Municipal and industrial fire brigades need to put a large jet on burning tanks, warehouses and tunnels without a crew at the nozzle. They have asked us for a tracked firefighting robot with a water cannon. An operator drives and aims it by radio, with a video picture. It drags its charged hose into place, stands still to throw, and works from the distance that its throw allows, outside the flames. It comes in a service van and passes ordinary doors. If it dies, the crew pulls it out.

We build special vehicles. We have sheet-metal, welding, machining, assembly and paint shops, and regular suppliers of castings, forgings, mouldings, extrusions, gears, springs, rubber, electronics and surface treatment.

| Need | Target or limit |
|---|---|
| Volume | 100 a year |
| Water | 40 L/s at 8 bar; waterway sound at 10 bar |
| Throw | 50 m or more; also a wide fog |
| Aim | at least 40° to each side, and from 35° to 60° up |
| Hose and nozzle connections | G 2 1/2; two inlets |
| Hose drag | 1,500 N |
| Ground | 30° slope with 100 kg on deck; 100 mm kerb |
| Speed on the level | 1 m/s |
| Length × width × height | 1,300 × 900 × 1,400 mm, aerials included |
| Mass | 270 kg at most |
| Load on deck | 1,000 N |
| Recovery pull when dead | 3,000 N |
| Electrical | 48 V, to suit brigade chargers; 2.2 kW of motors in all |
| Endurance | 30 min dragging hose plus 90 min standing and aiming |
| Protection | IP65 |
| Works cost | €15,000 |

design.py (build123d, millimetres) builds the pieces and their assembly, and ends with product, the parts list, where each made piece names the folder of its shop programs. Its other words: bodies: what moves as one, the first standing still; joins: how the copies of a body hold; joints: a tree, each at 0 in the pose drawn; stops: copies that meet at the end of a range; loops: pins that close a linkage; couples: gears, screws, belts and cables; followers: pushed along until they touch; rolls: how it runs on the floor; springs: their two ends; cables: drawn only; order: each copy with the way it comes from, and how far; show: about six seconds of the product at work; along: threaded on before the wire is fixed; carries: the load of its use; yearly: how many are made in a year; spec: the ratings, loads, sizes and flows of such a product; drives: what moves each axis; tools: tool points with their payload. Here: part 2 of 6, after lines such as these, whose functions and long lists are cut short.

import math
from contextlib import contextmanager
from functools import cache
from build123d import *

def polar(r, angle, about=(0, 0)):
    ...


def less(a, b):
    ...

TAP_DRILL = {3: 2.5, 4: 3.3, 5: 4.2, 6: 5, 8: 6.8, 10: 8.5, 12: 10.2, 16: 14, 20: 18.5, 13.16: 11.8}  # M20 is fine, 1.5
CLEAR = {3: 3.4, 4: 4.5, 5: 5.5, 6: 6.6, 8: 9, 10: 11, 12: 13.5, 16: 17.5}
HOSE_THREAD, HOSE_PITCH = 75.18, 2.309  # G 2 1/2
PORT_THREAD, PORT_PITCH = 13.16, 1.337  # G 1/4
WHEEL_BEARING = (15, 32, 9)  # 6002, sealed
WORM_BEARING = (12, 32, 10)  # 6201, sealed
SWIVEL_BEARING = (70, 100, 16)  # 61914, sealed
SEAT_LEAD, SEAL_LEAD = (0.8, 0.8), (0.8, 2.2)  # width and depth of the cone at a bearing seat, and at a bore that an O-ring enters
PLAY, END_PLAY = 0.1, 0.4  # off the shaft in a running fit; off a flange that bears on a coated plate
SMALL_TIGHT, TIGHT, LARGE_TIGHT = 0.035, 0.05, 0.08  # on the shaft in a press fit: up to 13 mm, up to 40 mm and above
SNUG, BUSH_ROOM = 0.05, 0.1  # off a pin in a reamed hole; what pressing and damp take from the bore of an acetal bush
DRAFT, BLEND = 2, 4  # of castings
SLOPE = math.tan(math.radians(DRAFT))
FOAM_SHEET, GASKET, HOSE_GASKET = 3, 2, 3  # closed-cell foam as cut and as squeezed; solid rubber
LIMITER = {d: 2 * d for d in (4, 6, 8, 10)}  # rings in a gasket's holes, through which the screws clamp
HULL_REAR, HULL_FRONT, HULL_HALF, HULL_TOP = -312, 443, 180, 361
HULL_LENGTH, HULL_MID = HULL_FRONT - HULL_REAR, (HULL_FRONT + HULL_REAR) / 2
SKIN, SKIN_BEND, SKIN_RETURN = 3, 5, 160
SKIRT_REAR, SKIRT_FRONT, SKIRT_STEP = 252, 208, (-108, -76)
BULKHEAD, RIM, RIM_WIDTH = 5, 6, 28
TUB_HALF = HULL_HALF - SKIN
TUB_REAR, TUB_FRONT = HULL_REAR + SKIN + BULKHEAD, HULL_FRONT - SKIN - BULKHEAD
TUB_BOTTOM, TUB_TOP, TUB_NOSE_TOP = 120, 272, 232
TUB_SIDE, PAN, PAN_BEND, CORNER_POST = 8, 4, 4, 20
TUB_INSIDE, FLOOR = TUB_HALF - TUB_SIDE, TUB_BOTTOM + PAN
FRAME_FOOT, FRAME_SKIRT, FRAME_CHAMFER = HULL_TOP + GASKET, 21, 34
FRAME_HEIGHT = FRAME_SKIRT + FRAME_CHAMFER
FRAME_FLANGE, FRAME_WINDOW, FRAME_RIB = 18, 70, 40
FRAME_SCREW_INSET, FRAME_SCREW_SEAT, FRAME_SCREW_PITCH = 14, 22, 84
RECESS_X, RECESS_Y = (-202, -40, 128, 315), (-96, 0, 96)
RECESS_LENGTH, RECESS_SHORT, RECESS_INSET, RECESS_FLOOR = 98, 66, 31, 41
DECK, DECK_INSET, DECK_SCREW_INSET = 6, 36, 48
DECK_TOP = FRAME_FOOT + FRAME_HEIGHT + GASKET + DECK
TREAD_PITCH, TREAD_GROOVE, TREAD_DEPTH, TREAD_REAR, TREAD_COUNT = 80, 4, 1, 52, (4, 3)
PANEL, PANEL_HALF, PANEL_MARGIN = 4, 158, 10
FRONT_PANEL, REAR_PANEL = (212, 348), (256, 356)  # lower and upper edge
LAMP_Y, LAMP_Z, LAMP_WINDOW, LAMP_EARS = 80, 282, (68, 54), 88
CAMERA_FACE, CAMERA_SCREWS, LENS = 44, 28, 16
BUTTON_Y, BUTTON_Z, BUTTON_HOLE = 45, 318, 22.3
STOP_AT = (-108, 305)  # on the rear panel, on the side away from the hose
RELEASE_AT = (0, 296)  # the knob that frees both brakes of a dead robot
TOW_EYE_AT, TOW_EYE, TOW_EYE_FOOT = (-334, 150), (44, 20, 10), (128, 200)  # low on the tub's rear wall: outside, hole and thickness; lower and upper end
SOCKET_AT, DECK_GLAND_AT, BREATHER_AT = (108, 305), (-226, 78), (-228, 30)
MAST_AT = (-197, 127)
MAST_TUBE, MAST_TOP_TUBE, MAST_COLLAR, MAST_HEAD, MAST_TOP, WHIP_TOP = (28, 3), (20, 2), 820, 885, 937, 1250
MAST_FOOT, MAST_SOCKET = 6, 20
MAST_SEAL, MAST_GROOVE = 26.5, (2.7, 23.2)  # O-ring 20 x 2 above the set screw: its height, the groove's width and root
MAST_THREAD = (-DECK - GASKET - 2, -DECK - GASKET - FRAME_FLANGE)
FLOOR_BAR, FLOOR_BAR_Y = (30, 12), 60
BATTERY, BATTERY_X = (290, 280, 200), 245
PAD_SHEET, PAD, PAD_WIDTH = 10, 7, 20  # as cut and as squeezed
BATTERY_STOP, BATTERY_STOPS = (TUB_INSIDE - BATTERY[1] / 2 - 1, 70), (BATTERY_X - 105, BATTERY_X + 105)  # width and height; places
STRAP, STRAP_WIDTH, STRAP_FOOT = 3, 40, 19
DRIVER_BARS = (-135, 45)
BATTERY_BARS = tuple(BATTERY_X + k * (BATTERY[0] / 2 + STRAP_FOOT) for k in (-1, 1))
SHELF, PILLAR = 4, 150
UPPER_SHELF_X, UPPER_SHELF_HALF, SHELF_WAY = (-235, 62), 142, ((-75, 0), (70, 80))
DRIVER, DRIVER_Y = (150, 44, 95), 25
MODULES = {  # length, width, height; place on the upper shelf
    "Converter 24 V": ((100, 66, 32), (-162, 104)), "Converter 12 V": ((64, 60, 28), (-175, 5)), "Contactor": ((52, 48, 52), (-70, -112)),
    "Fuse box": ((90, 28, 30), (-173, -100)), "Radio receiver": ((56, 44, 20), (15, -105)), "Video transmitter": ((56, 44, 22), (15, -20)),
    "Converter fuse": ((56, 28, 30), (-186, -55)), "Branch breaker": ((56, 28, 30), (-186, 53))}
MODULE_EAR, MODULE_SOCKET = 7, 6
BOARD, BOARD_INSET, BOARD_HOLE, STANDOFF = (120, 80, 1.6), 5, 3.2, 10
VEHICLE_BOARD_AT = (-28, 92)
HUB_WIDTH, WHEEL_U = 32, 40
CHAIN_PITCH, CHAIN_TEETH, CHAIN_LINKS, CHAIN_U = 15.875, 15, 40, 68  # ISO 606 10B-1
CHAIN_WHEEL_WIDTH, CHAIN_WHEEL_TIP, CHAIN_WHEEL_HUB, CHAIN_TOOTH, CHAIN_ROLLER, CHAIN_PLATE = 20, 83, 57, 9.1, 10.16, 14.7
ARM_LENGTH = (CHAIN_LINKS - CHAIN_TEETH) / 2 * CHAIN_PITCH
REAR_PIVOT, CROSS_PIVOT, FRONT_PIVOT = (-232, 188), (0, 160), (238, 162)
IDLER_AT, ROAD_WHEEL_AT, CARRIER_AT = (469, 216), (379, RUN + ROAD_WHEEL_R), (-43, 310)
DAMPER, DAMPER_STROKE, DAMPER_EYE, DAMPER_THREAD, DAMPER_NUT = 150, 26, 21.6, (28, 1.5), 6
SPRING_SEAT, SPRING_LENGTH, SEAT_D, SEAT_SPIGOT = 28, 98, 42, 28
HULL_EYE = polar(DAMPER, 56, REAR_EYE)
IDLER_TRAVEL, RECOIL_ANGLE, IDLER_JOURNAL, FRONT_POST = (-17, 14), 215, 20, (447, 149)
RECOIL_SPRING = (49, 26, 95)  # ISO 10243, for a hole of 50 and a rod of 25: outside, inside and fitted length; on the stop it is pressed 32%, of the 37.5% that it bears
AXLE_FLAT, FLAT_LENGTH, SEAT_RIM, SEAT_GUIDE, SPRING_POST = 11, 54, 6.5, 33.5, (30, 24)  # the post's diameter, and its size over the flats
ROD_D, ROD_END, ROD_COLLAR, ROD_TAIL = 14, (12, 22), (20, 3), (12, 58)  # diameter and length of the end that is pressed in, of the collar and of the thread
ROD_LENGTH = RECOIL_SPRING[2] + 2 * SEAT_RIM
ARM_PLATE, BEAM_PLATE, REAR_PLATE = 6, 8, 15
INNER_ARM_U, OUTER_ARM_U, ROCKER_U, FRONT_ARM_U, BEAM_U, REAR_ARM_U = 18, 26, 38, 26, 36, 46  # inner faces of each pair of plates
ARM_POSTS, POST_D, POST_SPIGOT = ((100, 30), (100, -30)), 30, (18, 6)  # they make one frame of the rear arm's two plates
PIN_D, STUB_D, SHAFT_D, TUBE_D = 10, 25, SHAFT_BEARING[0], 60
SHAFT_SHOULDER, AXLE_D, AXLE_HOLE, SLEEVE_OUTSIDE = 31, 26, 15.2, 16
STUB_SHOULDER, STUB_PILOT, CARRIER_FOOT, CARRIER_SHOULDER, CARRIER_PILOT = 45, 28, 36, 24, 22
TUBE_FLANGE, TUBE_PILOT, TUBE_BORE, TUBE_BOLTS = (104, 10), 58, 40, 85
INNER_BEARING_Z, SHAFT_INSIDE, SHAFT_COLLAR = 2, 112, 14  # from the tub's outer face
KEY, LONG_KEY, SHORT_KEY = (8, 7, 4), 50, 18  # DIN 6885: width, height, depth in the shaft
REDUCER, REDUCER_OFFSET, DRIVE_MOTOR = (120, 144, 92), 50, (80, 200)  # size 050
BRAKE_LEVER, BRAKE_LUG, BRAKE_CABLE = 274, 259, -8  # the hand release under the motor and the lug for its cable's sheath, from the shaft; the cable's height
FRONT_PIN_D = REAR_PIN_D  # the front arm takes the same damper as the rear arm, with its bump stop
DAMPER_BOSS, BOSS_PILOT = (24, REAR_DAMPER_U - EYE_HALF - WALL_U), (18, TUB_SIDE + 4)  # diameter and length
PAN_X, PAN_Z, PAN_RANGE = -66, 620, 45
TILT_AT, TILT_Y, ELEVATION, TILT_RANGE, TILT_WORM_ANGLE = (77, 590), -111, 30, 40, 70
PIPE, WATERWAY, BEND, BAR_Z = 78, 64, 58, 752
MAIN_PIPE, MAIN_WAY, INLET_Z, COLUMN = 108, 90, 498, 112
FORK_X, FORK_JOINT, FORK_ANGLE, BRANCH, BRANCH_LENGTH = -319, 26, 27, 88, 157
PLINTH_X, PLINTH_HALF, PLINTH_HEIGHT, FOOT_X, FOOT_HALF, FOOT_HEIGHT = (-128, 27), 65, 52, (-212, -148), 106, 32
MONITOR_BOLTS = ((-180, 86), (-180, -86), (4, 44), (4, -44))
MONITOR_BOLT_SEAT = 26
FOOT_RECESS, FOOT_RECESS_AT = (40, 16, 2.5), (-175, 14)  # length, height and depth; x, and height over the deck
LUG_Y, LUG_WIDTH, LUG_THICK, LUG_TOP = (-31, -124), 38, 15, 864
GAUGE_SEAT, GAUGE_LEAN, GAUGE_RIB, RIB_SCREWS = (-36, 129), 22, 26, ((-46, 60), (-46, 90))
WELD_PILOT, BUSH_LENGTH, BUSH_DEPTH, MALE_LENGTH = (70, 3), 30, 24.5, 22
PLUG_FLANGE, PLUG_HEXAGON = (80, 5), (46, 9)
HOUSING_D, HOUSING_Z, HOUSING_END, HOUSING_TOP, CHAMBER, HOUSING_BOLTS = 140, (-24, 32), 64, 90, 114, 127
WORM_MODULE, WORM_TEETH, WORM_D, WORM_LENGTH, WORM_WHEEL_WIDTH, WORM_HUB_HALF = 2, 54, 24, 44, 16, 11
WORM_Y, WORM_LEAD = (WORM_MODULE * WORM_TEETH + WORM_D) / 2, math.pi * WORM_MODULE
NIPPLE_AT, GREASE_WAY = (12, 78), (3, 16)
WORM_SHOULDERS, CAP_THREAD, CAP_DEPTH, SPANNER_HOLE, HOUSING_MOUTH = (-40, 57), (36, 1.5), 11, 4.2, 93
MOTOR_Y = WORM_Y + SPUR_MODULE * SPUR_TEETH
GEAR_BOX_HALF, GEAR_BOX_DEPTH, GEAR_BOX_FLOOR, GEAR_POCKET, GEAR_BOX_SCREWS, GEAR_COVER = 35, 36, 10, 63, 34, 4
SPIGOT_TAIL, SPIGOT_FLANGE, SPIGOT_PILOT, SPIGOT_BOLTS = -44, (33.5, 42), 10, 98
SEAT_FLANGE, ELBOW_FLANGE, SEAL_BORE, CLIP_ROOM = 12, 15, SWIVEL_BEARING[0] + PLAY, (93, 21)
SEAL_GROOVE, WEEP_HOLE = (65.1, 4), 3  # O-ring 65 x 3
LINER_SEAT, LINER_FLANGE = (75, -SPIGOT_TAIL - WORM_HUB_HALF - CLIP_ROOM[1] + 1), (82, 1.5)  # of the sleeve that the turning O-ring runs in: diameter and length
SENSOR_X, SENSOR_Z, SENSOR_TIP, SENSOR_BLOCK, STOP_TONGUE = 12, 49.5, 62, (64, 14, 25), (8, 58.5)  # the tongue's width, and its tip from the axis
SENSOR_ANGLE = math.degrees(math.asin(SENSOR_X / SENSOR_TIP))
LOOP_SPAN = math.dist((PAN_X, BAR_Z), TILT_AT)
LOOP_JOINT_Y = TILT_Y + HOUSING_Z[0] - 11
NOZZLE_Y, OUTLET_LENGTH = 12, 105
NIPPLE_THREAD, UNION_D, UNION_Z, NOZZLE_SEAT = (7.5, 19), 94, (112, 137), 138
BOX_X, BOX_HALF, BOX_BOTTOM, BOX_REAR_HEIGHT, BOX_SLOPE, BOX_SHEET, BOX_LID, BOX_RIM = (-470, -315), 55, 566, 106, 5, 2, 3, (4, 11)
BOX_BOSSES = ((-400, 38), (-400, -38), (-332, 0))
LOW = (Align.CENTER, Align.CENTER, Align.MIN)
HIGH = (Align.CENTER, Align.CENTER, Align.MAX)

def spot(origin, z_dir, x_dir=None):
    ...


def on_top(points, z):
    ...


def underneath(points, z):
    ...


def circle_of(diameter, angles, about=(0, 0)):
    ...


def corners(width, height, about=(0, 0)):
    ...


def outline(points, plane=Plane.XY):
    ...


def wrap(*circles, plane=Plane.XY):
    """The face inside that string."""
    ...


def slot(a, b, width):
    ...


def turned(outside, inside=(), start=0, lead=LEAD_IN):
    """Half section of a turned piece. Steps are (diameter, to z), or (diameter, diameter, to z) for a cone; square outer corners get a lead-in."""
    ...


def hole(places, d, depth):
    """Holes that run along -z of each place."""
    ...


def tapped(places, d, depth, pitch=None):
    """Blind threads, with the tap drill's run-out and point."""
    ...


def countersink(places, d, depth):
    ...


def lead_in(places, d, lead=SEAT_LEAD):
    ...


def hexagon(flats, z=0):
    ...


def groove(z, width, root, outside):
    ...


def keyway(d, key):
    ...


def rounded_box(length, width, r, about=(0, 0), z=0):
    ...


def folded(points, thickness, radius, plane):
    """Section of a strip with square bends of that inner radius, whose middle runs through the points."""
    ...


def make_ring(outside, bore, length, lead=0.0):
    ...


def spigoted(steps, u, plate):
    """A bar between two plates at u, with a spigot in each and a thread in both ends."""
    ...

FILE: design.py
def flat_at(x):
    """Across a bar's middle, on the side of x."""
    with Locations((x + math.copysign(AXLE_D / 2, x), 0, 0)):
        Box(AXLE_D, 2 * AXLE_D, FLAT_LENGTH, mode=Mode.SUBTRACT)


def make_roller_axle():
    with BuildPart() as axle:
        spigoted([(20, -HUB_WIDTH / 2), (WHEEL_BEARING[0], ROCKER_U - 0.3)], ROCKER_U, ARM_PLATE)
    return axle.part


def make_post(u):
    with BuildPart() as post:
        spigoted([(SLEEVE_OUTSIDE, u)], u, BEAM_PLATE)
    return post.part


def make_front_pin(u):
    """Carries an eye of the front damper between two plates."""
    with BuildPart() as pin:
        spigoted([(FRONT_PIN_D - SNUG, u)], u, BEAM_PLATE)
    return pin.part


def make_spring_post():
    """The idler's spring stands on it, and the guide rod passes through."""
    d, flats = SPRING_POST
    with BuildPart() as post:
        spigoted([(d, FRONT_ARM_U)], FRONT_ARM_U, BEAM_PLATE)
        for k in (-1, 1):
            flat_at(k * flats / 2)
        hole([spot((flats / 2, 0, 0), (1, 0, 0))], ROD_D + 0.5, flats)
    return post.part


def wheel_axle(middle):
    end = WHEEL_U + HUB_WIDTH - 0.5
    revolve(turned([*middle, (WHEEL_BEARING[0], end)], start=-end), Axis.Z)
    tapped(on_top([(0, 0)], end) + underneath([(0, 0)], -end), 8, 18)


def make_road_wheel_axle():
    with BuildPart() as axle:
        wheel_axle([(WHEEL_BEARING[0], -FRONT_ARM_U), (AXLE_D, FRONT_ARM_U)])
    return axle.part


def make_idler_axle():
    """The wheels are clamped against its journals, which slide in the arm's slots."""
    free = FRONT_ARM_U - END_PLAY
    with BuildPart() as axle:
        wheel_axle([(WHEEL_BEARING[0], -WHEEL_U), (IDLER_JOURNAL, -free), (AXLE_D, free), (IDLER_JOURNAL, WHEEL_U)])
        flat_at(AXLE_FLAT)
        hole([spot((AXLE_FLAT, 0, 0), (1, 0, 0))], ROD_END[0], AXLE_D)
    return axle.part


def make_guide_rod():
    """Keeps the idler's axle square; z = 0 on the axle's flat. The spring presses on its collar; its nut is run down only to hold the spring and draw the idler back, to fit the track."""
    with BuildPart() as rod:
        revolve(turned([(ROD_END[0] + SMALL_TIGHT, 0), ROD_COLLAR, (ROD_D, ROD_LENGTH), (ROD_TAIL[0], ROD_LENGTH + ROD_TAIL[1])], start=-ROD_END[1]), Axis.Z)
    return rod.part


def make_spring_seat():
    (outside, inside, fitted), end = RECOIL_SPRING, SEAT_RIM + SEAT_GUIDE
    with BuildPart() as seat:
        revolve(turned([(outside, SEAT_RIM), (inside - 1, end)], [(ROD_COLLAR[0] + 0.5, ROD_COLLAR[1]), (ROD_D + 2 * PLAY, end)]), Axis.Z)
    return seat.part


def make_pin(length):
    with BuildPart() as pin:
        revolve(turned([(PIN_D - SNUG, length / 2)], start=-length / 2), Axis.Z)
        tapped(on_top([(0, 0)], length / 2) + underneath([(0, 0)], -length / 2), 6, 14)
    return pin.part


def make_arm_post():
    """Its spigots hold the two bearing seats in line, and its shoulders take the damper's twist."""
    d, end = POST_SPIGOT[0] - 0.03, REAR_ARM_U + POST_SPIGOT[1] - 0.5
    with BuildPart() as post:
        revolve(turned([(d, -REAR_ARM_U), (POST_D, REAR_ARM_U), (d, end)], start=-end), Axis.Z)
        tapped(on_top([(0, 0)], end) + underneath([(0, 0)], -end), 10, 28)
    return post.part


def make_sleeve(outside, bore, length):
    return make_ring(outside, bore, length, 0.3)


def make_bush(bore, seat, plate, flange, gap):
    """z = 0 under the flange."""
    with BuildPart() as bush:
        revolve(turned([(seat + (TIGHT if seat < 40 else LARGE_TIGHT), 0), (flange, gap - END_PLAY)], [(bore + BUSH_ROOM, gap - END_PLAY)], start=-plate, lead=0.3), Axis.Z)
    return bush.part


def make_cap(d, thickness):
    with BuildPart() as cap:
        revolve(turned([(d, thickness)]), Axis.Z)
        countersink(on_top([(0, 0)], thickness), 8, thickness)
    return cap.part


def make_spring(outside, wire, *_):
    return make_ring(outside, outside - 2 * wire, SPRING_LENGTH)


DAMPER_TUBE_END = 88


def damper_eye(z, pin):
    with Locations(Location((0, 0, z), (90, 0, 0))):
        Cylinder(pin, 14)
        Cylinder(pin / 2 + 2, DAMPER_EYE)
        Cylinder(pin / 2, 2 * DAMPER_EYE, mode=Mode.SUBTRACT)


def make_damper_body(pin):
    """Along z from its eye, which turns about y."""
    with BuildPart() as body:
        revolve(turned([(14, 13), (24, 16), (DAMPER_THREAD[0], SPRING_SEAT + 10), (24, DAMPER_TUBE_END)], start=7), Axis.Z)
        damper_eye(0, pin)
        revolve(turned([(18, DAMPER_TUBE_END - 6), (10.1, DAMPER_TUBE_END)], start=40, lead=0), Axis.Z, mode=Mode.SUBTRACT)
    return body.part


def make_damper_rod(pin):
    seat = SPRING_SEAT + SPRING_LENGTH
    with BuildPart() as rod:
        revolve(turned([(17.9, DAMPER_TUBE_END - 6), (10, DAMPER_TUBE_END + DAMPER_STROKE), (22, seat - 3), (SEAT_SPIGOT, seat), (SEAT_D, seat + 4), (14, DAMPER - 7)], start=DAMPER_TUBE_END - 14), Axis.Z)
        damper_eye(DAMPER, pin)
    return rod.part


CHAIN_R = CHAIN_PITCH / 2 / math.sin(math.pi / CHAIN_TEETH)


def make_chain_wheel():
    seat = 0.51 * CHAIN_ROLLER
    gap = wrap((CHAIN_R, 0, seat), (CHAIN_R + 8, -4, seat), (CHAIN_R + 8, 4, seat))
    with BuildPart() as wheel:
        revolve(turned([(CHAIN_WHEEL_TIP, CHAIN_TOOTH), (CHAIN_WHEEL_HUB, CHAIN_WHEEL_WIDTH)], [(SHAFT_D, CHAIN_WHEEL_WIDTH)]), Axis.Z)
        extrude([Rot(0, 0, k * 360 / CHAIN_TEETH) * gap for k in range(CHAIN_TEETH)], amount=CHAIN_TOOTH, mode=Mode.SUBTRACT)
        keyway(SHAFT_D, KEY)
    return wheel.part


def make_chain():
    run, pins = (CHAIN_LINKS - CHAIN_TEETH) / 2, []
    for k in range(CHAIN_LINKS):
        back, s = divmod(k, CHAIN_LINKS / 2)
        x, y = (s * CHAIN_PITCH, CHAIN_R) if s < run else polar(CHAIN_R, 90 - (s - run) * 360 / CHAIN_TEETH, (ARM_LENGTH, 0))
        pins.append((ARM_LENGTH - x, -y) if back else (x, y))
    plates = [slot(a, b, CHAIN_PLATE) for a, b in zip(pins, pins[1:] + pins[:1])]
    with BuildPart() as chain:
        with Locations(*pins):
            Cylinder(CHAIN_ROLLER / 2, 19.6)
        for z, links in ((4.85, plates[::2]), (-6.45, plates[::2]), (6.7, plates[1::2]), (-8.3, plates[1::2])):
            extrude([Pos(0, 0, z) * link for link in links], amount=1.6)
    return chain.part


def make_gear_motor():
    """Hollow-shaft reducer about z, with the motor, its brake and its encoder along x."""
    length, height, width = REDUCER
    along = Plane.YZ.offset(length / 2)
    with BuildPart() as case:
        extrude(rounded_box(length, height, 14, (0, (height - length) / 2)), amount=width / 2 - 6, both=True)
        Cylinder(50, width)
        extrude(along * rounded_box(DRIVE_MOTOR[0], DRIVE_MOTOR[0], 6, (REDUCER_OFFSET, 0)), amount=20)
        extrude(along.offset(20) * rounded_box(DRIVE_MOTOR[0] - 2, DRIVE_MOTOR[0] - 2, 14, (REDUCER_OFFSET, 0)), amount=DRIVE_MOTOR[1] - 70)
        extrude(along.offset(DRIVE_MOTOR[1] - 50) * rounded_box(DRIVE_MOTOR[0], DRIVE_MOTOR[0], 10, (REDUCER_OFFSET, 0)), amount=70)
        with Locations(*[(x, REDUCER_OFFSET - DRIVE_MOTOR[0] / 2, 0) for x in (BRAKE_LUG, BRAKE_LEVER)]):
            Box(4, 24, 14, align=(Align.CENTER, Align.MAX, Align.CENTER))
        hole([spot((BRAKE_LUG + 2, BRAKE_CABLE, 0), (1, 0, 0))], 5.5, 4)
        Cylinder(20.05, width, mode=Mode.SUBTRACT)
        bolts = circle_of(TUBE_BOLTS, range(0, 360, 90))
        hole(on_top(bolts, width / 2) + underneath(bolts, -width / 2), 8, 16)
    return case.part


COLLAR_SCREW = spot((-SHAFT_D / 2 - 8, 0, -(SHAFT_COLLAR + REDUCER[2]) / 2), (-1, 0, 0))


def make_hollow_shaft():
    with BuildPart() as shaft:
        revolve(turned([(40, REDUCER[2] / 2 - 1)], [(SHAFT_D, REDUCER[2] / 2 - 1)], start=-SHAFT_COLLAR - REDUCER[2] / 2), Axis.Z)
        keyway(SHAFT_D, KEY)
        hole([COLLAR_SCREW], 6, 10)
    return shaft.part


# ================================================================ hull: plates that stand fore and aft are drawn in (x, z), those across in (y, z)
TUB_SECTION = [(TUB_REAR + PAN / 2, TUB_TOP), (TUB_REAR + PAN / 2, FLOOR - PAN / 2), (TUB_FRONT - PAN / 2, FLOOR - PAN / 2), (TUB_FRONT - PAN / 2, TUB_NOSE_TOP)]


def make_tub_pan():
    with BuildPart() as pan:
        extrude(folded(TUB_SECTION, PAN, PAN_BEND, Plane.XZ), amount=TUB_INSIDE, both=True)
    return pan.part


def make_tub_side():
    """Carries all the pivots of one track; the ear backs the carrier stub, and the posts at its ends shut the hull's corners up to the rim."""
    r, (x, z), top, bend = PAN + PAN_BEND, CARRIER_AT, HULL_TOP - RIM, 15
    rear, front = TUB_REAR + CORNER_POST, TUB_FRONT - CORNER_POST
    with BuildPart() as side:
        extrude(wrap((TUB_REAR + r, TUB_BOTTOM + r, r), (TUB_FRONT - r, TUB_BOTTOM + r, r), (TUB_FRONT, top, 0), (front, top, 0), (front - bend, TUB_TOP + bend, -bend),
                     (x + 60, TUB_TOP + bend, -bend), (x, z, 26), (x - 60, TUB_TOP + bend, -bend), (rear + bend, TUB_TOP + bend, -bend), (rear, top, 0), (TUB_REAR, top, 0)), amount=TUB_SIDE)
        for points, d in (([REAR_PIVOT], TUBE_PILOT), (circle_of(TUBE_BOLTS, range(0, 360, 90), REAR_PIVOT), CLEAR[8]), ([CROSS_PIVOT, FRONT_PIVOT], STUB_PILOT), ([CARRIER_AT], CARRIER_PILOT), ([HULL_EYE], BOSS_PILOT[0])):
            hole(on_top(points, TUB_SIDE), d, TUB_SIDE)
    return side.part


def make_tow_eye():
    """Takes a shackle, in line with the floor and under the centre of mass, so that the robot slides and doesn't tip."""
    outside, bore, thickness = TOW_EYE
    low, high = TOW_EYE_FOOT
    with BuildPart() as eye:
        extrude(wrap((*TOW_EYE_AT, outside / 2), (TUB_REAR, low, 0), (TUB_REAR, high, 0), (TUB_REAR - thickness, high, 0)), amount=thickness)
        hole(on_top([TOW_EYE_AT], thickness), bore, thickness)
    return eye.part


def make_floor_bar():
    width, height = FLOOR_BAR
    with BuildPart() as bar:
        Box(width, 2 * TUB_INSIDE - 2, height, align=LOW)
        hole(on_top([(0, k * FLOOR_BAR_Y) for k in (-1, 1)], height), 6, height)
    return bar.part


def make_battery_stop():
    """Stands in the corner of floor and side wall; its slope leads the battery in."""
    width, height = BATTERY_STOP
    with BuildPart() as stop:
        extrude(outline([(0, 0), (width, 0), (width, height), (8, height), (0, height - 20)]), amount=TUB_SIDE)
    return stop.part


def skin_section(side):
    rear, front, wall = HULL_REAR + SKIN / 2, HULL_FRONT - SKIN / 2, side * (HULL_HALF - SKIN / 2)
    return [(rear, side * SKIN_RETURN), (rear, wall), (front, wall), (front, side * SKIN_RETURN)]


def make_hull_side(side):
    """side: -1 for the right one, 1 for the left."""
    with BuildPart() as skin:
        extrude(folded(skin_section(side), SKIN, SKIN_BEND, Plane.XY.offset(SKIRT_FRONT)), amount=HULL_TOP - SKIRT_FRONT, dir=(0, 0, 1))
        clear_of_tube = [(HULL_REAR - 1, SKIRT_FRONT), (SKIRT_STEP[1], SKIRT_FRONT), (SKIRT_STEP[0], SKIRT_REAR), (HULL_REAR - 1, SKIRT_REAR)]
        extrude(outline(clear_of_tube, Plane.XZ), amount=2 * HULL_HALF, both=True, mode=Mode.SUBTRACT)
        hole([spot((CARRIER_AT[0], side * HULL_HALF, CARRIER_AT[1]), (0, side, 0))], CARRIER_PILOT + 0.5, SKIN)
    return skin.part


def panel_screws(edges):
    low, high = edges[0] + PANEL_MARGIN, edges[1] - PANEL_MARGIN
    reach = PANEL_HALF - PANEL_MARGIN
    return [(k * reach / 2.5, z) for k in (-2.5, -1.5, -0.5, 0.5, 1.5, 2.5) for z in (low, high)] + [(k * reach, (low + high) / 2) for k in (-1, 1)]


def panel_face(edges, inset=0, r=6):
    return rounded_box(2 * (PANEL_HALF - inset), edges[1] - edges[0] - 2 * inset, r, (0, sum(edges) / 2))


def make_bulkhead(bottom, edges):
    top = HULL_TOP - RIM
    with BuildPart() as bulkhead:
        extrude(rounded_box(2 * (TUB_HALF - SKIN_BEND), top - bottom, 1, (0, (top + bottom) / 2)), amount=BULKHEAD)
        extrude(panel_face(edges, 2 * PANEL_MARGIN + 2), amount=BULKHEAD, mode=Mode.SUBTRACT)
        hole(on_top(panel_screws(edges), BULKHEAD), 4, BULKHEAD)
    return bulkhead.part


def make_panel_gasket(edges):
    with BuildPart() as gasket:
        extrude(panel_face(edges), amount=FOAM_SHEET)
        extrude(panel_face(edges, 2 * PANEL_MARGIN + 2), amount=FOAM_SHEET, mode=Mode.SUBTRACT)
        hole(on_top(panel_screws(edges), FOAM_SHEET), LIMITER[4], FOAM_SHEET)
    return gasket.part


LAMP_SCREWS = [(k * LAMP_Y + i * LAMP_EARS / 2, LAMP_Z) for k in (-1, 1) for i in (-1, 1)]
CAMERA_HOLES = corners(CAMERA_SCREWS, CAMERA_SCREWS, (0, LAMP_Z))

REAR_CONTROLS = [(-BUTTON_Y, BUTTON_Z), (BUTTON_Y, BUTTON_Z), STOP_AT, SOCKET_AT, RELEASE_AT]


def make_front_panel():
    with BuildPart() as panel:
        extrude(panel_face(FRONT_PANEL), amount=PANEL)
        extrude([rounded_box(*LAMP_WINDOW, 5, (k * LAMP_Y, LAMP_Z)) for k in (-1, 1)], amount=PANEL, mode=Mode.SUBTRACT)
        hole(on_top([(0, LAMP_Z)], PANEL), LENS + 0.5, PANEL)
        hole(on_top(panel_screws(FRONT_PANEL) + LAMP_SCREWS + CAMERA_HOLES, PANEL), CLEAR[4], PANEL)
    return panel.part


def make_rear_panel():
    with BuildPart() as panel:
        extrude(panel_face(REAR_PANEL), amount=PANEL)
        hole(on_top(REAR_CONTROLS, PANEL), BUTTON_HOLE, PANEL)
        hole(on_top(panel_screws(REAR_PANEL), PANEL), CLEAR[4], PANEL)
    return panel.part


def plan(inset, r, z=0):
    return rounded_box(HULL_LENGTH - 2 * inset, 2 * (HULL_HALF - inset), r, (HULL_MID, 0), z)


FRAME_SCREWS = ([(HULL_MID + (k - 3.5) * FRAME_SCREW_PITCH, i * (HULL_HALF - FRAME_SCREW_INSET)) for k in range(8) for i in (-1, 1)]
                + [(x, (k - 1.5) * FRAME_SCREW_PITCH) for k in range(4) for x in (HULL_REAR + FRAME_SCREW_INSET, HULL_FRONT - FRAME_SCREW_INSET)])
DECK_SPAN = (HULL_LENGTH - 2 * DECK_SCREW_INSET, 2 * (HULL_HALF - DECK_SCREW_INSET))
FAR_CORNER, AERIAL_AT, *STUDS_AT = [corners(*DECK_SPAN, (HULL_MID, 0))[k] for k in (1, 0, 2, 3)]
DECK_SCREWS = [p for p in [(HULL_MID + (k / 12 - 0.5) * DECK_SPAN[0], i * DECK_SPAN[1] / 2) for k in range(1, 12) for i in (-1, 1)]
               + [(HULL_MID + i * DECK_SPAN[0] / 2, (k / 5 - 0.5) * DECK_SPAN[1]) for k in range(1, 5) for i in (-1, 1)] + [FAR_CORNER] if math.dist(p, MAST_AT) > 25]
COAX_WAY = 7


def make_rim(thickness=RIM, inset=SKIN, screw=6):
    with BuildPart() as rim:
        extrude(plan(inset, SKIN + SKIN_BEND - inset), amount=thickness)
        extrude(plan(SKIN + RIM_WIDTH, 10), amount=thickness, mode=Mode.SUBTRACT)
        hole(on_top(FRAME_SCREWS, thickness), screw, thickness)
    return rim.part


def make_hull_gasket():
    return make_rim(FOAM_SHEET, 0, LIMITER[6])


def frame_windows(z, grow=0):
    """The three openings between the ribs that the monitor is bolted to."""
    ribs = sorted({x for x, y in MONITOR_BOLTS})
    edges = [HULL_REAR + FRAME_WINDOW, *[x + k * FRAME_RIB / 2 for x in ribs for k in (-1, 1)], HULL_FRONT - FRAME_WINDOW]
    return [rounded_box(b - a + 2 * grow, 2 * (HULL_HALF - FRAME_WINDOW + grow), 12 + grow, ((a + b) / 2, 0), z) for a, b in zip(edges[::2], edges[1::2])]


def frame_hollow(stock=0):
    hollow = Solid.make_loft([face.outer_wire() for face in (plan(26 - stock * SLOPE, 10, -stock), plan(27, 10, 16), plan(44, 10, FRAME_HEIGHT - FRAME_FLANGE))], ruled=True)
    return hollow.fillet(BLEND, hollow.edges().group_by(Axis.Z)[-1])


@cache
def frame_casting(stock=0):
    """z = 0 on the gasket; stock is left on the foot and the top."""
    under = FRAME_HEIGHT - FRAME_FLANGE
    with BuildPart() as frame:
        loft([plan(-stock * SLOPE, 8, -stock), plan(FRAME_SKIRT * SLOPE, 8, FRAME_SKIRT), plan(FRAME_CHAMFER + stock, 6, FRAME_HEIGHT + stock)], ruled=True)
        add(frame_hollow(stock), mode=Mode.SUBTRACT)
        for low, high in zip(frame_windows(under), frame_windows(FRAME_HEIGHT + stock, (FRAME_FLANGE + stock) * SLOPE)):
            loft([low, high], mode=Mode.SUBTRACT)
    return frame.part


def frame_recesses():
    sides = [((x, k * (HULL_HALF - RECESS_INSET + 20)), (RECESS_LENGTH, 40)) for x in RECESS_X for k in (-1, 1)]
    ends = [((x, y), (40, RECESS_SHORT)) for y in RECESS_Y for x in (HULL_REAR + RECESS_INSET - 20, HULL_FRONT - RECESS_INSET + 20)]
    return [rounded_box(*size, 6, at, RECESS_FLOOR) for at, size in sides + ends]


def make_lid_frame():
    with BuildPart() as frame:
        add(frame_casting())
        extrude(frame_recesses(), amount=FRAME_HEIGHT, mode=Mode.SUBTRACT)
        hole(on_top(FRAME_SCREWS, FRAME_HEIGHT), 11, FRAME_HEIGHT - FRAME_SCREW_SEAT)
        hole(on_top(FRAME_SCREWS, FRAME_HEIGHT), CLEAR[6], FRAME_HEIGHT)
        tapped(on_top(DECK_SCREWS, FRAME_HEIGHT), 4, 10)
        for points, d in ((STUDS_AT, 8), (MONITOR_BOLTS, 10), ([MAST_AT], 16), ([AERIAL_AT], 12)):
            hole(on_top(points, FRAME_HEIGHT), d, FRAME_FLANGE + 7)
    return frame.part


def deck_holes(z, sizes):
    for points, d in ((DECK_SCREWS, 4), (STUDS_AT, 8), (MONITOR_BOLTS, 10), ([MAST_AT], 16), ([AERIAL_AT], 12)):
        hole(on_top(points, z), sizes[d], z)


def tread_lines():
    """The diamond grooves of the fore deck, each from end to end."""
    (long, wide), lines = TREAD_COUNT, []
    for k in range(1 - wide, long):
        first, last = max(0, -k), min(wide, long - k)
        lines += [[(TREAD_REAR + (k + t) * TREAD_PITCH, way * (t - wide / 2) * TREAD_PITCH) for t in (first, last)] for way in (-1, 1)]
    return lines


def make_deck():
    with BuildPart() as deck:
        extrude(plan(DECK_INSET, 6), amount=DECK)
        deck_holes(DECK, CLEAR)
        hole(on_top([DECK_GLAND_AT], DECK), 16, DECK)
        hole(on_top([BREATHER_AT], DECK), 12, DECK)
        for a, b in tread_lines():
            extrude(Plane.XY.offset(DECK) * slot(a, b, TREAD_GROOVE), amount=-TREAD_DEPTH, mode=Mode.SUBTRACT)
    return deck.part


def make_deck_gasket():
    with BuildPart() as gasket:
        extrude(plan(DECK_INSET, 6), amount=FOAM_SHEET)
        extrude(frame_windows(0, 1), amount=FOAM_SHEET, mode=Mode.SUBTRACT)
        deck_holes(FOAM_SHEET, CLEAR | LIMITER)
    return gasket.part


def make_battery_pad():
    """The straps squeeze it, and its spring grips the battery."""
    length, width = BATTERY[0] - 12, BATTERY[1]
    with BuildPart() as pad:
        extrude(rounded_box(length, width, 10), amount=PAD_SHEET)
        extrude(rounded_box(length - 2 * PAD_WIDTH, width - 2 * PAD_WIDTH, 10), amount=PAD_SHEET, mode=Mode.SUBTRACT)
    return pad.part


def strap_section():
    leg, foot, top = BATTERY[0] / 2 + 1 + STRAP / 2, BATTERY[0] / 2 + STRAP_FOOT + 10, PAD + BATTERY[2] - FLOOR_BAR[1] + STRAP / 2
    return [(-foot, STRAP / 2), (-leg, STRAP / 2), (-leg, top), (leg, top), (leg, STRAP / 2), (foot, STRAP / 2)]


def make_battery_strap():
    """z = 0 on the floor bars."""
    with BuildPart() as strap:
        extrude(folded(strap_section(), STRAP, STRAP, Plane.XZ), amount=STRAP_WIDTH / 2, both=True)
        hole(on_top([(x - BATTERY_X, 0) for x in BATTERY_BARS], STRAP), CLEAR[6], STRAP)
    return strap.part


PILLARS_AT = [(x, k * FLOOR_BAR_Y) for x in DRIVER_BARS for k in (-1, 1)]
DRIVERS_AT = [(sum(DRIVER_BARS) / 2 - 28, k * DRIVER_Y) for k in (-1, 1)]


def ears(size, at=(0, 0)):
    return [(at[0] + k * (size[0] / 2 + MODULE_EAR), at[1]) for k in (-1, 1)]


def board_holes(at=(0, 0)):
    return corners(BOARD[0] - 2 * BOARD_INSET, BOARD[1] - 2 * BOARD_INSET, at)


def make_driver_shelf():
    rear, front = DRIVER_BARS[0] - 28, DRIVER_BARS[1] + 15
    with BuildPart() as shelf:
        extrude(rounded_box(front - rear, 2 * FLOOR_BAR_Y + 24, 8, ((rear + front) / 2, 0)), amount=SHELF)
        hole(on_top(PILLARS_AT, SHELF), CLEAR[6], SHELF)
        hole(on_top([p for at in DRIVERS_AT for p in ears(DRIVER, at)], SHELF), 4, SHELF)
    return shelf.part


def make_upper_shelf():
    rear, front = UPPER_SHELF_X
    with BuildPart() as shelf:
        extrude(rounded_box(front - rear, 2 * UPPER_SHELF_HALF, 10, ((rear + front) / 2, 0)), amount=SHELF)
        extrude(rounded_box(*SHELF_WAY[1], 14, SHELF_WAY[0]), amount=SHELF, mode=Mode.SUBTRACT)
        hole(on_top(PILLARS_AT, SHELF), CLEAR[6], SHELF)
        hole(on_top([p for size, at in MODULES.values() for p in ears(size, at)], SHELF), 4, SHELF)
        hole(on_top(board_holes(VEHICLE_BOARD_AT), SHELF), 3, SHELF)
    return shelf.part


def make_grommet():
    """Lines the upper shelf's window; z = 0 on the shelf."""
    length, width = SHELF_WAY[1]
    with BuildPart() as grommet:
        extrude(rounded_box(length + 6, width + 6, 17), amount=1.5)
        extrude(rounded_box(length, width, 14), amount=-SHELF - 1)
        extrude(rounded_box(length - 3, width - 3, 12.5), amount=2 * SHELF, both=True, mode=Mode.SUBTRACT)
    return grommet.part


def make_board():
    with BuildPart() as board:
        Box(*BOARD, align=LOW)
        hole(on_top(board_holes(), BOARD[2]), BOARD_HOLE, BOARD[2])
    return board.part


def make_module(size, finned=False):
    """A bought box on two ears, with its keyed socket on top."""
    length, width, height = size
    with BuildPart() as module:
        extrude(rounded_box(length, width, 4), amount=height)
        extrude(rounded_box(length + 4 * MODULE_EAR, 16, 4), amount=3)
        hole(on_top(ears(size), 3), CLEAR[4], 3)
        if finned:
            with Locations(*[(0, k * width / 2, z) for k in (-1, 1) for z in range(8, height - 4, 8)]):
                Box(length, 8, 4, mode=Mode.SUBTRACT)
        with Locations((0, 0, height)):
            Box(0.7 * length, 14, MODULE_SOCKET, align=LOW)
    return module.part


def make_battery():
    with BuildPart() as battery:
        Box(*BATTERY, align=LOW)
        fillet(battery.edges().filter_by(Axis.Y), 6)
        with Locations((30 - BATTERY[0] / 2, 0, BATTERY[2])):
            Box(36, 54, 16, align=LOW)  # its socket
        with Locations(*on_top([(0, k * 108) for k in (-1, 1)], BATTERY[2])):  # two sunk handles
            Box(120, 50, 36, align=HIGH, mode=Mode.SUBTRACT)
            Box(120, 12, 10, align=HIGH)
    return battery.part


def make_lamp():
    """z = 0 against the back of the panel."""
    with BuildPart() as lamp:
        extrude(rounded_box(LAMP_WINDOW[0] + 6, LAMP_WINDOW[1] + 6, 6), amount=-30)
        extrude(rounded_box(LAMP_EARS + 12, 16, 5), amount=-8)
        for at in corners(LAMP_WINDOW[0] / 2 - 2, LAMP_WINDOW[1] / 2 - 2):
            loft([rounded_box(LAMP_WINDOW[0] / 2 - 3, LAMP_WINDOW[1] / 2 - 3, 3, at), rounded_box(8, 8, 3, at, -12)], mode=Mode.SUBTRACT)
        hole(on_top([(k * LAMP_EARS / 2, 0) for k in (-1, 1)], 0), 4, 8)
    return lamp.part


def make_lamp_glass():
    with BuildPart() as glass:
        extrude(rounded_box(LAMP_WINDOW[0] - 1, LAMP_WINDOW[1] - 1, 5), amount=2)
    return glass.part


def make_camera():
    """z = 0 on its gasket."""
    nose = GASKET + PANEL + 1
    with BuildPart() as camera:
        extrude(rounded_box(CAMERA_FACE, CAMERA_FACE, 4), amount=-28)
        Cylinder(LENS / 2, nose, align=LOW)
        hole(on_top([(0, 0)], nose), LENS - 4, 1)
        hole(on_top(corners(CAMERA_SCREWS, CAMERA_SCREWS), 0), 4, 9)
    return camera.part


def make_camera_gasket():
    with BuildPart() as gasket:
        extrude(rounded_box(CAMERA_FACE, CAMERA_FACE, 4), amount=FOAM_SHEET)
        hole(on_top([(0, 0)], FOAM_SHEET), LENS, FOAM_SHEET)
        hole(on_top(corners(CAMERA_SCREWS, CAMERA_SCREWS), FOAM_SHEET), LIMITER[4], FOAM_SHEET)
    return gasket.part


def make_mast_foot():
    with BuildPart() as foot:
        revolve(turned([(16, MAST_THREAD[0]), (13, -DECK), (16, 0), (36, MAST_FOOT), (MAST_TUBE[0] - 2 * MAST_TUBE[1] - 0.2, MAST_FOOT + MAST_SOCKET)], [(COAX_WAY, MAST_FOOT + MAST_SOCKET)], start=MAST_THREAD[1]), Axis.Z)
    return foot.part


MAST_TUBE_LENGTH = MAST_COLLAR + 14 - DECK_TOP - MAST_FOOT
MAST_TOP_TUBE_LENGTH, WHIP_THREAD = 200, 18


def make_mast_tube(size, length, lead=0):
    return make_ring(size[0], size[0] - 2 * size[1], length, lead)


def make_mast_collar():
    """Sits on the lower tube; its set screw holds the upper one at the height that is wanted, and its O-ring keeps the water out."""
    with BuildPart() as collar:
        revolve(turned([(32, 37, 4), (37, 26), (37, 26, 34)], [(MAST_TUBE[0] + 0.2, 14), (MAST_TOP_TUBE[0] + 0.2, 34)]), Axis.Z)
        groove(MAST_SEAL - MAST_GROOVE[0] / 2, MAST_GROOVE[0], 0, MAST_GROOVE[1])
        hole([spot((18.5, 0, 21), (1, 0, 0))], 5, 12)
    return collar.part


def make_mast_head():
    top = MAST_TOP - MAST_HEAD
    with BuildPart() as head:
        revolve(turned([(26, 33, 4), (33, 24), (33, 22, 28), (22, top)], [(MAST_TOP_TUBE[0] + 0.2, MAST_SOCKET), (TAP_DRILL[12], top - WHIP_THREAD), (12, top)]), Axis.Z)
    return head.part


# ================================================================ monitor castings; a skin is the outside, a way the waterway, which runs on past its ends for the core
PAN_PLACE = Location((PAN_X, 0, PAN_Z), (0, 0, 90))
TILT_PLACE = spot((TILT_AT[0], TILT_Y, TILT_AT[1]), (0, 1, 0), (-math.sin(math.radians(TILT_WORM_ANGLE)), 0, math.cos(math.radians(TILT_WORM_ANGLE))))
BASE_PLACE = Location((PAN_X, 0, PAN_Z + HOUSING_Z[0]))
RISER_PLACE = Location((PAN_X, 0, PAN_Z + SPIGOT_FLANGE[1]))
LOOP_PLACE = spot((TILT_AT[0], TILT_Y + HOUSING_Z[0], TILT_AT[1]), (0, 1, 0), (TILT_AT[1] - BAR_Z, 0, PAN_X - TILT_AT[0]))
OUTLET_PLACE = spot((TILT_AT[0], TILT_Y + SPIGOT_FLANGE[1], TILT_AT[1]), (0, 1, 0), (math.sin(math.radians(ELEVATION)), 0, -math.cos(math.radians(ELEVATION))))
NOZZLE_PLACE = spot((TILT_AT[0], NOZZLE_Y, TILT_AT[1]), (math.cos(math.radians(ELEVATION)), 0, math.sin(math.radians(ELEVATION))), (0, 1, 0))
FORK_PLACE = Location((FORK_X, 0, INLET_Z))
HOUSING_SCREWS = circle_of(HOUSING_BOLTS, range(150, 450, 60))
ELBOW_ANGLES, BACK_FACE = (25, 155, 205, 335), (50, 6)
SEAT_PILOT, FLANGE_BACK = -HOUSING_Z[0] - WORM_HUB_HALF, math.tan(math.radians(12))
ELBOW_SCREWS, BACK_FACES = circle_of(SPIGOT_BOLTS, ELBOW_ANGLES), circle_of(SPIGOT_BOLTS + BACK_FACE[0] - 16, ELBOW_ANGLES)
RISER_RISE, RISER_REACH = BAR_Z - RISER_PLACE.position.Z, -LOOP_JOINT_Y
OUTLET_RISE = NOZZLE_Y - OUTLET_PLACE.position.Y
LIMIT_Z = SENSOR_Z - SPIGOT_FLANGE[1]
PAN_LIMITS = [180 + k * (PAN_RANGE + SENSOR_ANGLE) for k in (-1, 1)]
TILT_LIMITS = [270 - a for a in (TILT_WORM_ANGLE - ELEVATION + SENSOR_ANGLE, TILT_WORM_ANGLE - ELEVATION - TILT_RANGE - SENSOR_ANGLE)]


def pipe(d, points, radius=BEND):
    """A round bar along straights and bends."""
    with BuildLine(mode=Mode.PRIVATE) as path:
        FilletPolyline(*points, radius=radius)
    start = Plane(points[0], z_dir=Vector(points[1]) - Vector(points[0]))
    return Solid.sweep(Face(Wire.make_circle(d / 2, start)), path.wire())


def round_body(steps, start, place=Location()):
    return place * Solid.revolve(turned(steps, start=start, lead=0), 360, Axis.Z)


def blend(casting, where=lambda at: True):
    """Rounds the inside corners that stay as cast."""
    solid = casting.part.solid()
    rims = [edge for face in solid.faces() for edge in face.edges()]
    fillet([edge for edge in solid.edges() if where(edge @ 0.5) and rims.count(edge) == 2 and edge.is_interior], BLEND)


def seat_flange(neck):
    """The flange that a swivel housing is bolted to; z = 0 is its face."""
    return round_body([(neck, HOUSING_D, -SEAT_FLANGE), (HOUSING_D, 0), (CHAMBER - 0.1, SEAT_PILOT)], -SEAT_FLANGE - (HOUSING_D - neck) / 2 * FLANGE_BACK)


def weep_place(swivel):
    """On the flange's rim, level with the circlip: what passes the seal runs out there, short of the bearings."""
    return swivel * spot((*polar(HOUSING_D / 2, 240), -WORM_HUB_HALF - CLIP_ROOM[1] + 2.5), (*polar(1, 240), 0))


def machine_seat(swivel):
    """Bearing seat, room for the circlip, seat of the seal sleeve, weep hole and threads; swivel: its place, seen from the casting."""
    for d, depth in ((SWIVEL_BEARING[1], SWIVEL_BEARING[2]), CLIP_ROOM, (LINER_SEAT[0], CLIP_ROOM[1] + LINER_SEAT[1])):
        hole(on_top([(0, 0)], SEAT_PILOT), d, depth)
    lead_in(on_top([(0, 0)], SEAT_PILOT), SWIVEL_BEARING[1])
    lead_in(on_top([(0, 0)], SEAT_PILOT - CLIP_ROOM[1]), LINER_SEAT[0])
    hole([weep_place(swivel) * Pos(0, 0, 1)], WEEP_HOLE, (HOUSING_D - CLIP_ROOM[0]) / 2 + 3)
    hole([swivel * p for p in on_top(HOUSING_SCREWS, HOUSING_Z[0])], 6, SEAT_FLANGE + 3)


def base_way(past=0):
    rear, axis = FORK_X + FORK_JOINT - WELD_PILOT[1] - PAN_X, INLET_Z - BASE_PLACE.position.Z
    neck = SPIGOT_TAIL - HOUSING_Z[0] - 2
    with BuildPart() as way:
        add(pipe(MAIN_WAY, [(rear - past, 0, axis), (0, 0, axis), (0, 0, axis + BEND + 2)]))
        add(round_body([(MAIN_WAY, WATERWAY, neck), (WATERWAY, 20 + past)], axis + BEND + 2))
    return way.part


def base_skin():
    """z = 0 on the flange that carries the pan swivel; the sole is as cast."""
    level = BASE_PLACE.position.Z
    rear, axis, sole = FORK_X + FORK_JOINT - PAN_X, INLET_Z - level, DECK_TOP - level
    (p0, p1), (f0, f1) = [x - PAN_X for x in PLINTH_X], [x - PAN_X for x in FOOT_X]
    top, foot = sole + PLINTH_HEIGHT, sole + FOOT_HEIGHT
    with BuildPart() as base:
        add(round_body([(COLUMN, -SEAT_FLANGE + 1)], top - 6))
        add(round_body([(MAIN_WAY + 9.8, rear), (MAIN_PIPE, 0)], rear - WELD_PILOT[1], spot((0, 0, axis), (1, 0, 0), (0, 1, 0))))
        add(seat_flange(COLUMN - 4))
        extrude(outline([(p0, sole - 6), (p1, sole - 6), (p1, top - 14), (p1 - 16, top + 2), (p0, top + 2)], Plane.XZ), amount=PLINTH_HALF, both=True, taper=DRAFT)
        extrude(outline([(f0 - 4, sole - 6), (f1 + 4, sole - 6), (f1 + 4, foot + 3), (f0 + 18, foot + 3), (f0 - 4, foot - 14)], Plane.XZ), amount=FOOT_HALF, both=True, taper=DRAFT)
        blend(base, lambda at: at.Z < -SEAT_FLANGE and at.X > p0 - 1)
        for k in (-1, 1):
            side = Plane((FOOT_RECESS_AT[0] - PAN_X, k * FOOT_HALF, sole + FOOT_RECESS_AT[1]), x_dir=(1, 0, 0), z_dir=(0, -k, 0))
            extrude(side * rounded_box(*FOOT_RECESS[:2], BLEND), amount=FOOT_RECESS[2], taper=15, mode=Mode.SUBTRACT)
    return base.part


def make_monitor_base():
    seat = DECK_TOP + MONITOR_BOLT_SEAT - BASE_PLACE.position.Z
    bolts = [less(p, (PAN_X, 0)) for p in MONITOR_BOLTS]
    with BuildPart() as base:
        add(base_skin())
        split(bisect_by=Plane.XY.offset(DECK_TOP - BASE_PLACE.position.Z))
        add(base_way(1), mode=Mode.SUBTRACT)
        machine_seat(BASE_PLACE.inverse() * PAN_PLACE)
        hole(on_top(bolts, seat), CLEAR[10], MONITOR_BOLT_SEAT)
        hole(underneath(bolts, seat), 18, PLINTH_HEIGHT)
    return base.part


BRANCHES = [spot((0, 0, 0), (*polar(1, 180 + k * FORK_ANGLE), 0), (0, 0, 1)) for k in (1, -1)]  # right, left
ALONG_X = spot((0, 0, 0), (1, 0, 0), (0, 1, 0))
FORK_COLLAR, FORK_DRAIN = 120, (*polar(88, 180 + FORK_ANGLE), -70)
FORK_BOSSES = [less(p, (FORK_X, 0)) for p in BOX_BOSSES]


def fork_way(past=0):
    with BuildPart() as way:
        add(round_body([(30, MAIN_WAY, -18), (MAIN_WAY, FORK_JOINT + past)], -70, ALONG_X))
        for branch in BRANCHES:
            add(round_body([(WATERWAY, BRANCH_LENGTH + past)], 8, branch))
    return way.part


def fork_skin():
    """The origin is where the two inlets' axes meet."""
    with BuildPart() as fork:
        add(round_body([(56, MAIN_PIPE + 4, -20), (MAIN_PIPE + 4, FORK_JOINT - 16), (MAIN_PIPE + 4, FORK_COLLAR, FORK_JOINT - 12), (FORK_COLLAR, FORK_JOINT)], -84, ALONG_X))
        for branch in BRANCHES:
            add(round_body([(BRANCH + 8, BRANCH, BRANCH_LENGTH)], 12, branch))
        for at in FORK_BOSSES:
            add(round_body([(26, 22, BOX_BOTTOM - INLET_Z)], 20, Location(at)))
        add(round_body([(30, 35, -20)], FORK_DRAIN[2], Location(FORK_DRAIN[:2])))
        blend(fork, lambda at: at.Z < 0 and math.dist(tuple(at)[:2], FORK_DRAIN[:2]) < 20)
    return fork.part


def make_inlet_fork():
    with BuildPart() as fork:
        add(fork_skin())
        add(fork_way(1), mode=Mode.SUBTRACT)
        hole([ALONG_X * Pos(0, 0, FORK_JOINT)], MAIN_WAY + 10, WELD_PILOT[1])
        hole([branch * Pos(0, 0, BRANCH_LENGTH) for branch in BRANCHES], *WELD_PILOT)
        tapped(on_top(FORK_BOSSES, BOX_BOTTOM - INLET_Z), 6, 13)
        port(spot(FORK_DRAIN, (0, 0, -1)), 45)
    return fork.part


def port(place, depth):
    """G 1/4, drilled through into the waterway."""
    tapped([place], PORT_THREAD, 14, PORT_PITCH)
    hole([place], 6, depth)


def elbow_way(rise, reach, past=0):
    return pipe(WATERWAY, [(0, 0, -past), (0, 0, rise), (0, -reach - past, rise)])


def elbow_skin(rise, reach, mouth):
    """A flange on z = 0 and a bend toward -y, which ends that much across."""
    with BuildPart() as elbow:
        add(pipe(PIPE, [(0, 0, 5), (0, 0, rise), (0, -reach + 20 * (mouth > PIPE), rise)]))
        add(round_body([(CHAMBER, ELBOW_FLANGE), (CHAMBER, PIPE - 4, ELBOW_FLANGE + (CHAMBER - PIPE + 4) / 2 * FLANGE_BACK)], 0))
        if mouth > PIPE:
            add(round_body([(PIPE - 2, mouth, reach - 14), (mouth, reach)], reach - 40, spot((0, 0, rise), (0, -1, 0))))
    return elbow.part


def limit_places(angles):
    return [spot((*polar(CHAMBER / 2, a), LIMIT_Z), (*polar(1, a), 0)) for a in angles]


def machine_elbow(rise, reach, limits):
    hole(underneath([(0, 0)], 0), SEAL_BORE, SPIGOT_PILOT + 1)
    lead_in(underneath([(0, 0)], 0), SEAL_BORE, SEAL_LEAD)
    hole(on_top(ELBOW_SCREWS, ELBOW_FLANGE), CLEAR[8], ELBOW_FLANGE)
    hole(underneath(BACK_FACES, ELBOW_FLANGE - 1), *BACK_FACE)
    hole([spot((0, -reach, rise), (0, -1, 0))], *WELD_PILOT)
    tapped(limit_places(limits), 5, 10)


GAUGE_PLACE = spot((GAUGE_SEAT[0], 0, GAUGE_SEAT[1]), (-math.sin(math.radians(GAUGE_LEAN)), 0, math.cos(math.radians(GAUGE_LEAN))), (0, 1, 0))
RIB_PLACES = [spot((x, -GAUGE_RIB / 2 - 0.5 - x * SLOPE, z), (-SLOPE, -1, 0)) for x, z in RIB_SCREWS]
LUG_EYE_Z = LUG_TOP - LUG_WIDTH / 2 - RISER_PLACE.position.Z


def riser_skin():
    """With two lifting lugs on top and a rib behind for the gauge."""
    def drafted(y, thickness, reach):
        half = thickness / 2
        return outline([(0, y - half - 0.5), (reach, y - half - 0.5 + reach * SLOPE), (reach, y + half + 0.5 - reach * SLOPE), (0, y + half + 0.5), (-reach, y + half + 0.5 - reach * SLOPE), (-reach, y - half - 0.5 + reach * SLOPE)])
    lean, back = math.tan(math.radians(GAUGE_LEAN)), -52
    seat = GAUGE_SEAT[1]
    rib = [(back, ELBOW_FLANGE - 2), (0, ELBOW_FLANGE - 2), (0, seat - GAUGE_SEAT[0] * lean), (back, seat + (back - GAUGE_SEAT[0]) * lean)]
    lug = wrap((0, LUG_EYE_Z, LUG_WIDTH / 2), (-LUG_WIDTH / 2 - 2, RISER_RISE + 12, 0), (LUG_WIDTH / 2 + 2, RISER_RISE + 12, 0), plane=Plane.XZ)
    with BuildPart() as riser:
        add(elbow_skin(RISER_RISE, RISER_REACH, PIPE))
        for face, y, thickness in ((outline(rib, Plane.XZ), 0, GAUGE_RIB), *[(lug, y, LUG_THICK) for y in LUG_Y]):
            add(extrude(face, amount=200, both=True, mode=Mode.PRIVATE) & extrude(drafted(y, thickness, 60), amount=300, mode=Mode.PRIVATE))
        blend(riser)
    return riser.part


def make_riser():
    with BuildPart() as riser:
        add(riser_skin())
        add(elbow_way(RISER_RISE, RISER_REACH, 1), mode=Mode.SUBTRACT)
        machine_elbow(RISER_RISE, RISER_REACH, PAN_LIMITS)
        hole([spot((0, y - LUG_THICK, LUG_EYE_Z), (0, -1, 0)) for y in LUG_Y], 12, 2 * LUG_THICK)
        port(GAUGE_PLACE, 52)
        tapped(RIB_PLACES, 4, 12)
    return riser.part


def outlet_skin():
    with BuildPart() as outlet:
        add(elbow_skin(OUTLET_RISE, OUTLET_LENGTH, BRANCH))
        blend(outlet)
    return outlet.part


def make_outlet():
    with BuildPart() as outlet:
        add(outlet_skin())
        add(elbow_way(OUTLET_RISE, OUTLET_LENGTH, 1), mode=Mode.SUBTRACT)
        machine_elbow(OUTLET_RISE, OUTLET_LENGTH, TILT_LIMITS)
    return outlet.part


LOOP_JOINT = LOOP_JOINT_Y - LOOP_PLACE.position.Y
LOOP_DEPTH = LOOP_JOINT - BEND - 1
LOOP_DRAIN = spot((0, -50, -38), (0, -1, 0))


def loop_path(flange_end, joint_end):
    return [(0, 0, flange_end), (0, 0, LOOP_DEPTH), (0, LOOP_SPAN, LOOP_DEPTH), (0, LOOP_SPAN, joint_end)]


def loop_way(past=0):
    return pipe(WATERWAY, loop_path(20 + past, LOOP_JOINT + WELD_PILOT[1] + past))


def loop_skin():
    """z = 0 on the flange that carries the tilt swivel; y runs up the slope to the riser."""
    with BuildPart() as loop:
        add(pipe(PIPE, loop_path(-5, LOOP_JOINT)))
        add(seat_flange(100))
        add(round_body([(PIPE - 10, 104, -SEAT_FLANGE + 1)], -30))
        blend(loop, lambda at: -40 < at.Z < -SEAT_FLANGE and at.Y < HOUSING_D / 2)
        add(round_body([(WELD_PILOT[0] - 0.2, LOOP_JOINT + WELD_PILOT[1] - 0.2)], LOOP_JOINT, Location((0, LOOP_SPAN))))
        add(round_body([(32, 0)], -36, LOOP_DRAIN))
    return loop.part


def make_loop():
    with BuildPart() as loop:
        add(loop_skin())
        add(loop_way(1), mode=Mode.SUBTRACT)
        machine_seat(LOOP_PLACE.inverse() * TILT_PLACE)
        port(LOOP_DRAIN, 36)
    return loop.part


def make_thread_bush():
    """G 2 1/2 inside; z = 0 on the casting that it is welded to."""
    floor = BUSH_LENGTH - BUSH_DEPTH
    with BuildPart() as bush:
        revolve(turned([(WELD_PILOT[0] - 0.2, 0), (BRANCH, BUSH_LENGTH)], [(WATERWAY - 2, floor), (HOSE_THREAD, BUSH_LENGTH)], start=0.2 - WELD_PILOT[1]), Axis.Z)
        groove(floor, 4, 0, HOSE_THREAD + 0.8)
    return bush.part


def make_outlet_nipple():
    """G 2 1/2 outside; z = 0 on the casting that it is welded to."""
    relief, end = NIPPLE_THREAD
    with BuildPart() as nipple:
        revolve(turned([(WELD_PILOT[0] - 0.2, 0), (BRANCH, relief - 3.5), (71, relief), (HOSE_THREAD, end)], [(WATERWAY - 2, end)], start=0.2 - WELD_PILOT[1]), Axis.Z)
    return nipple.part


def make_hose_gasket():
    return make_ring(HOSE_THREAD, WATERWAY - 2, HOSE_GASKET)


def make_inlet_plug():
    """Shuts the inlet that has no hose."""
    with BuildPart() as plug:
        revolve(turned([(HOSE_THREAD, -4), (71, 0), PLUG_FLANGE], [(56, -2), (0, PLUG_FLANGE[1])], start=-MALE_LENGTH), Axis.Z)
        extrude(hexagon(PLUG_HEXAGON[0], PLUG_FLANGE[1]), amount=PLUG_HEXAGON[1])
    return plug.part


def make_hose_coupling():
    """65 mm claw coupling."""
    with BuildPart() as coupling:
        extrude(hexagon(82), amount=12)
        Cylinder(WATERWAY / 2, 24, mode=Mode.SUBTRACT)
        revolve(turned([(HOSE_THREAD, 0), (76, 22), (76, 98, 28), (98, 34), (104, 50), (98, 56)], [(WATERWAY - 2, 50), (80, 56)], start=-MALE_LENGTH, lead=1), Axis.Z)
        with PolarLocations(51, 4, 45), Locations((0, 0, 28)):
            Box(8, 7, 22, align=LOW)
        with PolarLocations(44, 2, 90), Locations((0, 0, 56)):
            Box(6, 24, 9, align=LOW)
    return coupling.part


# ================================================================ swivel unit, the same for pan and tilt
def along_worm(x, y=WORM_Y, way=1):
    """A place on the worm's or the motor's axis, whose z looks to the gear box (way 1) or away from it."""
    return spot((x, y, 0), (way, 0, 0), (0, 1, 0))


SENSOR_BLOCK_Y = HOUSING_TOP - 4 - SENSOR_BLOCK[1] / 2
SENSOR_SCREWS = [(k * (SENSOR_BLOCK[0] / 2 - 7), SENSOR_BLOCK_Y) for k in (-1, 1)]
GEAR_BOX_BOLTS = corners(GEAR_BOX_SCREWS, GEAR_BOX_SCREWS)

COVER_SCREWS = corners(MOTOR_Y - WORM_Y + 2 * GEAR_BOX_HALF - 14, 2 * GEAR_BOX_HALF - 14, ((MOTOR_Y - WORM_Y) / 2, 0))
CAP_SEAT = WORM_SHOULDERS[0] - WORM_BEARING[2]
NIPPLE_PLACE = spot((*NIPPLE_AT, HOUSING_Z[0]), (0, 0, -1), (-1, 0, 0))
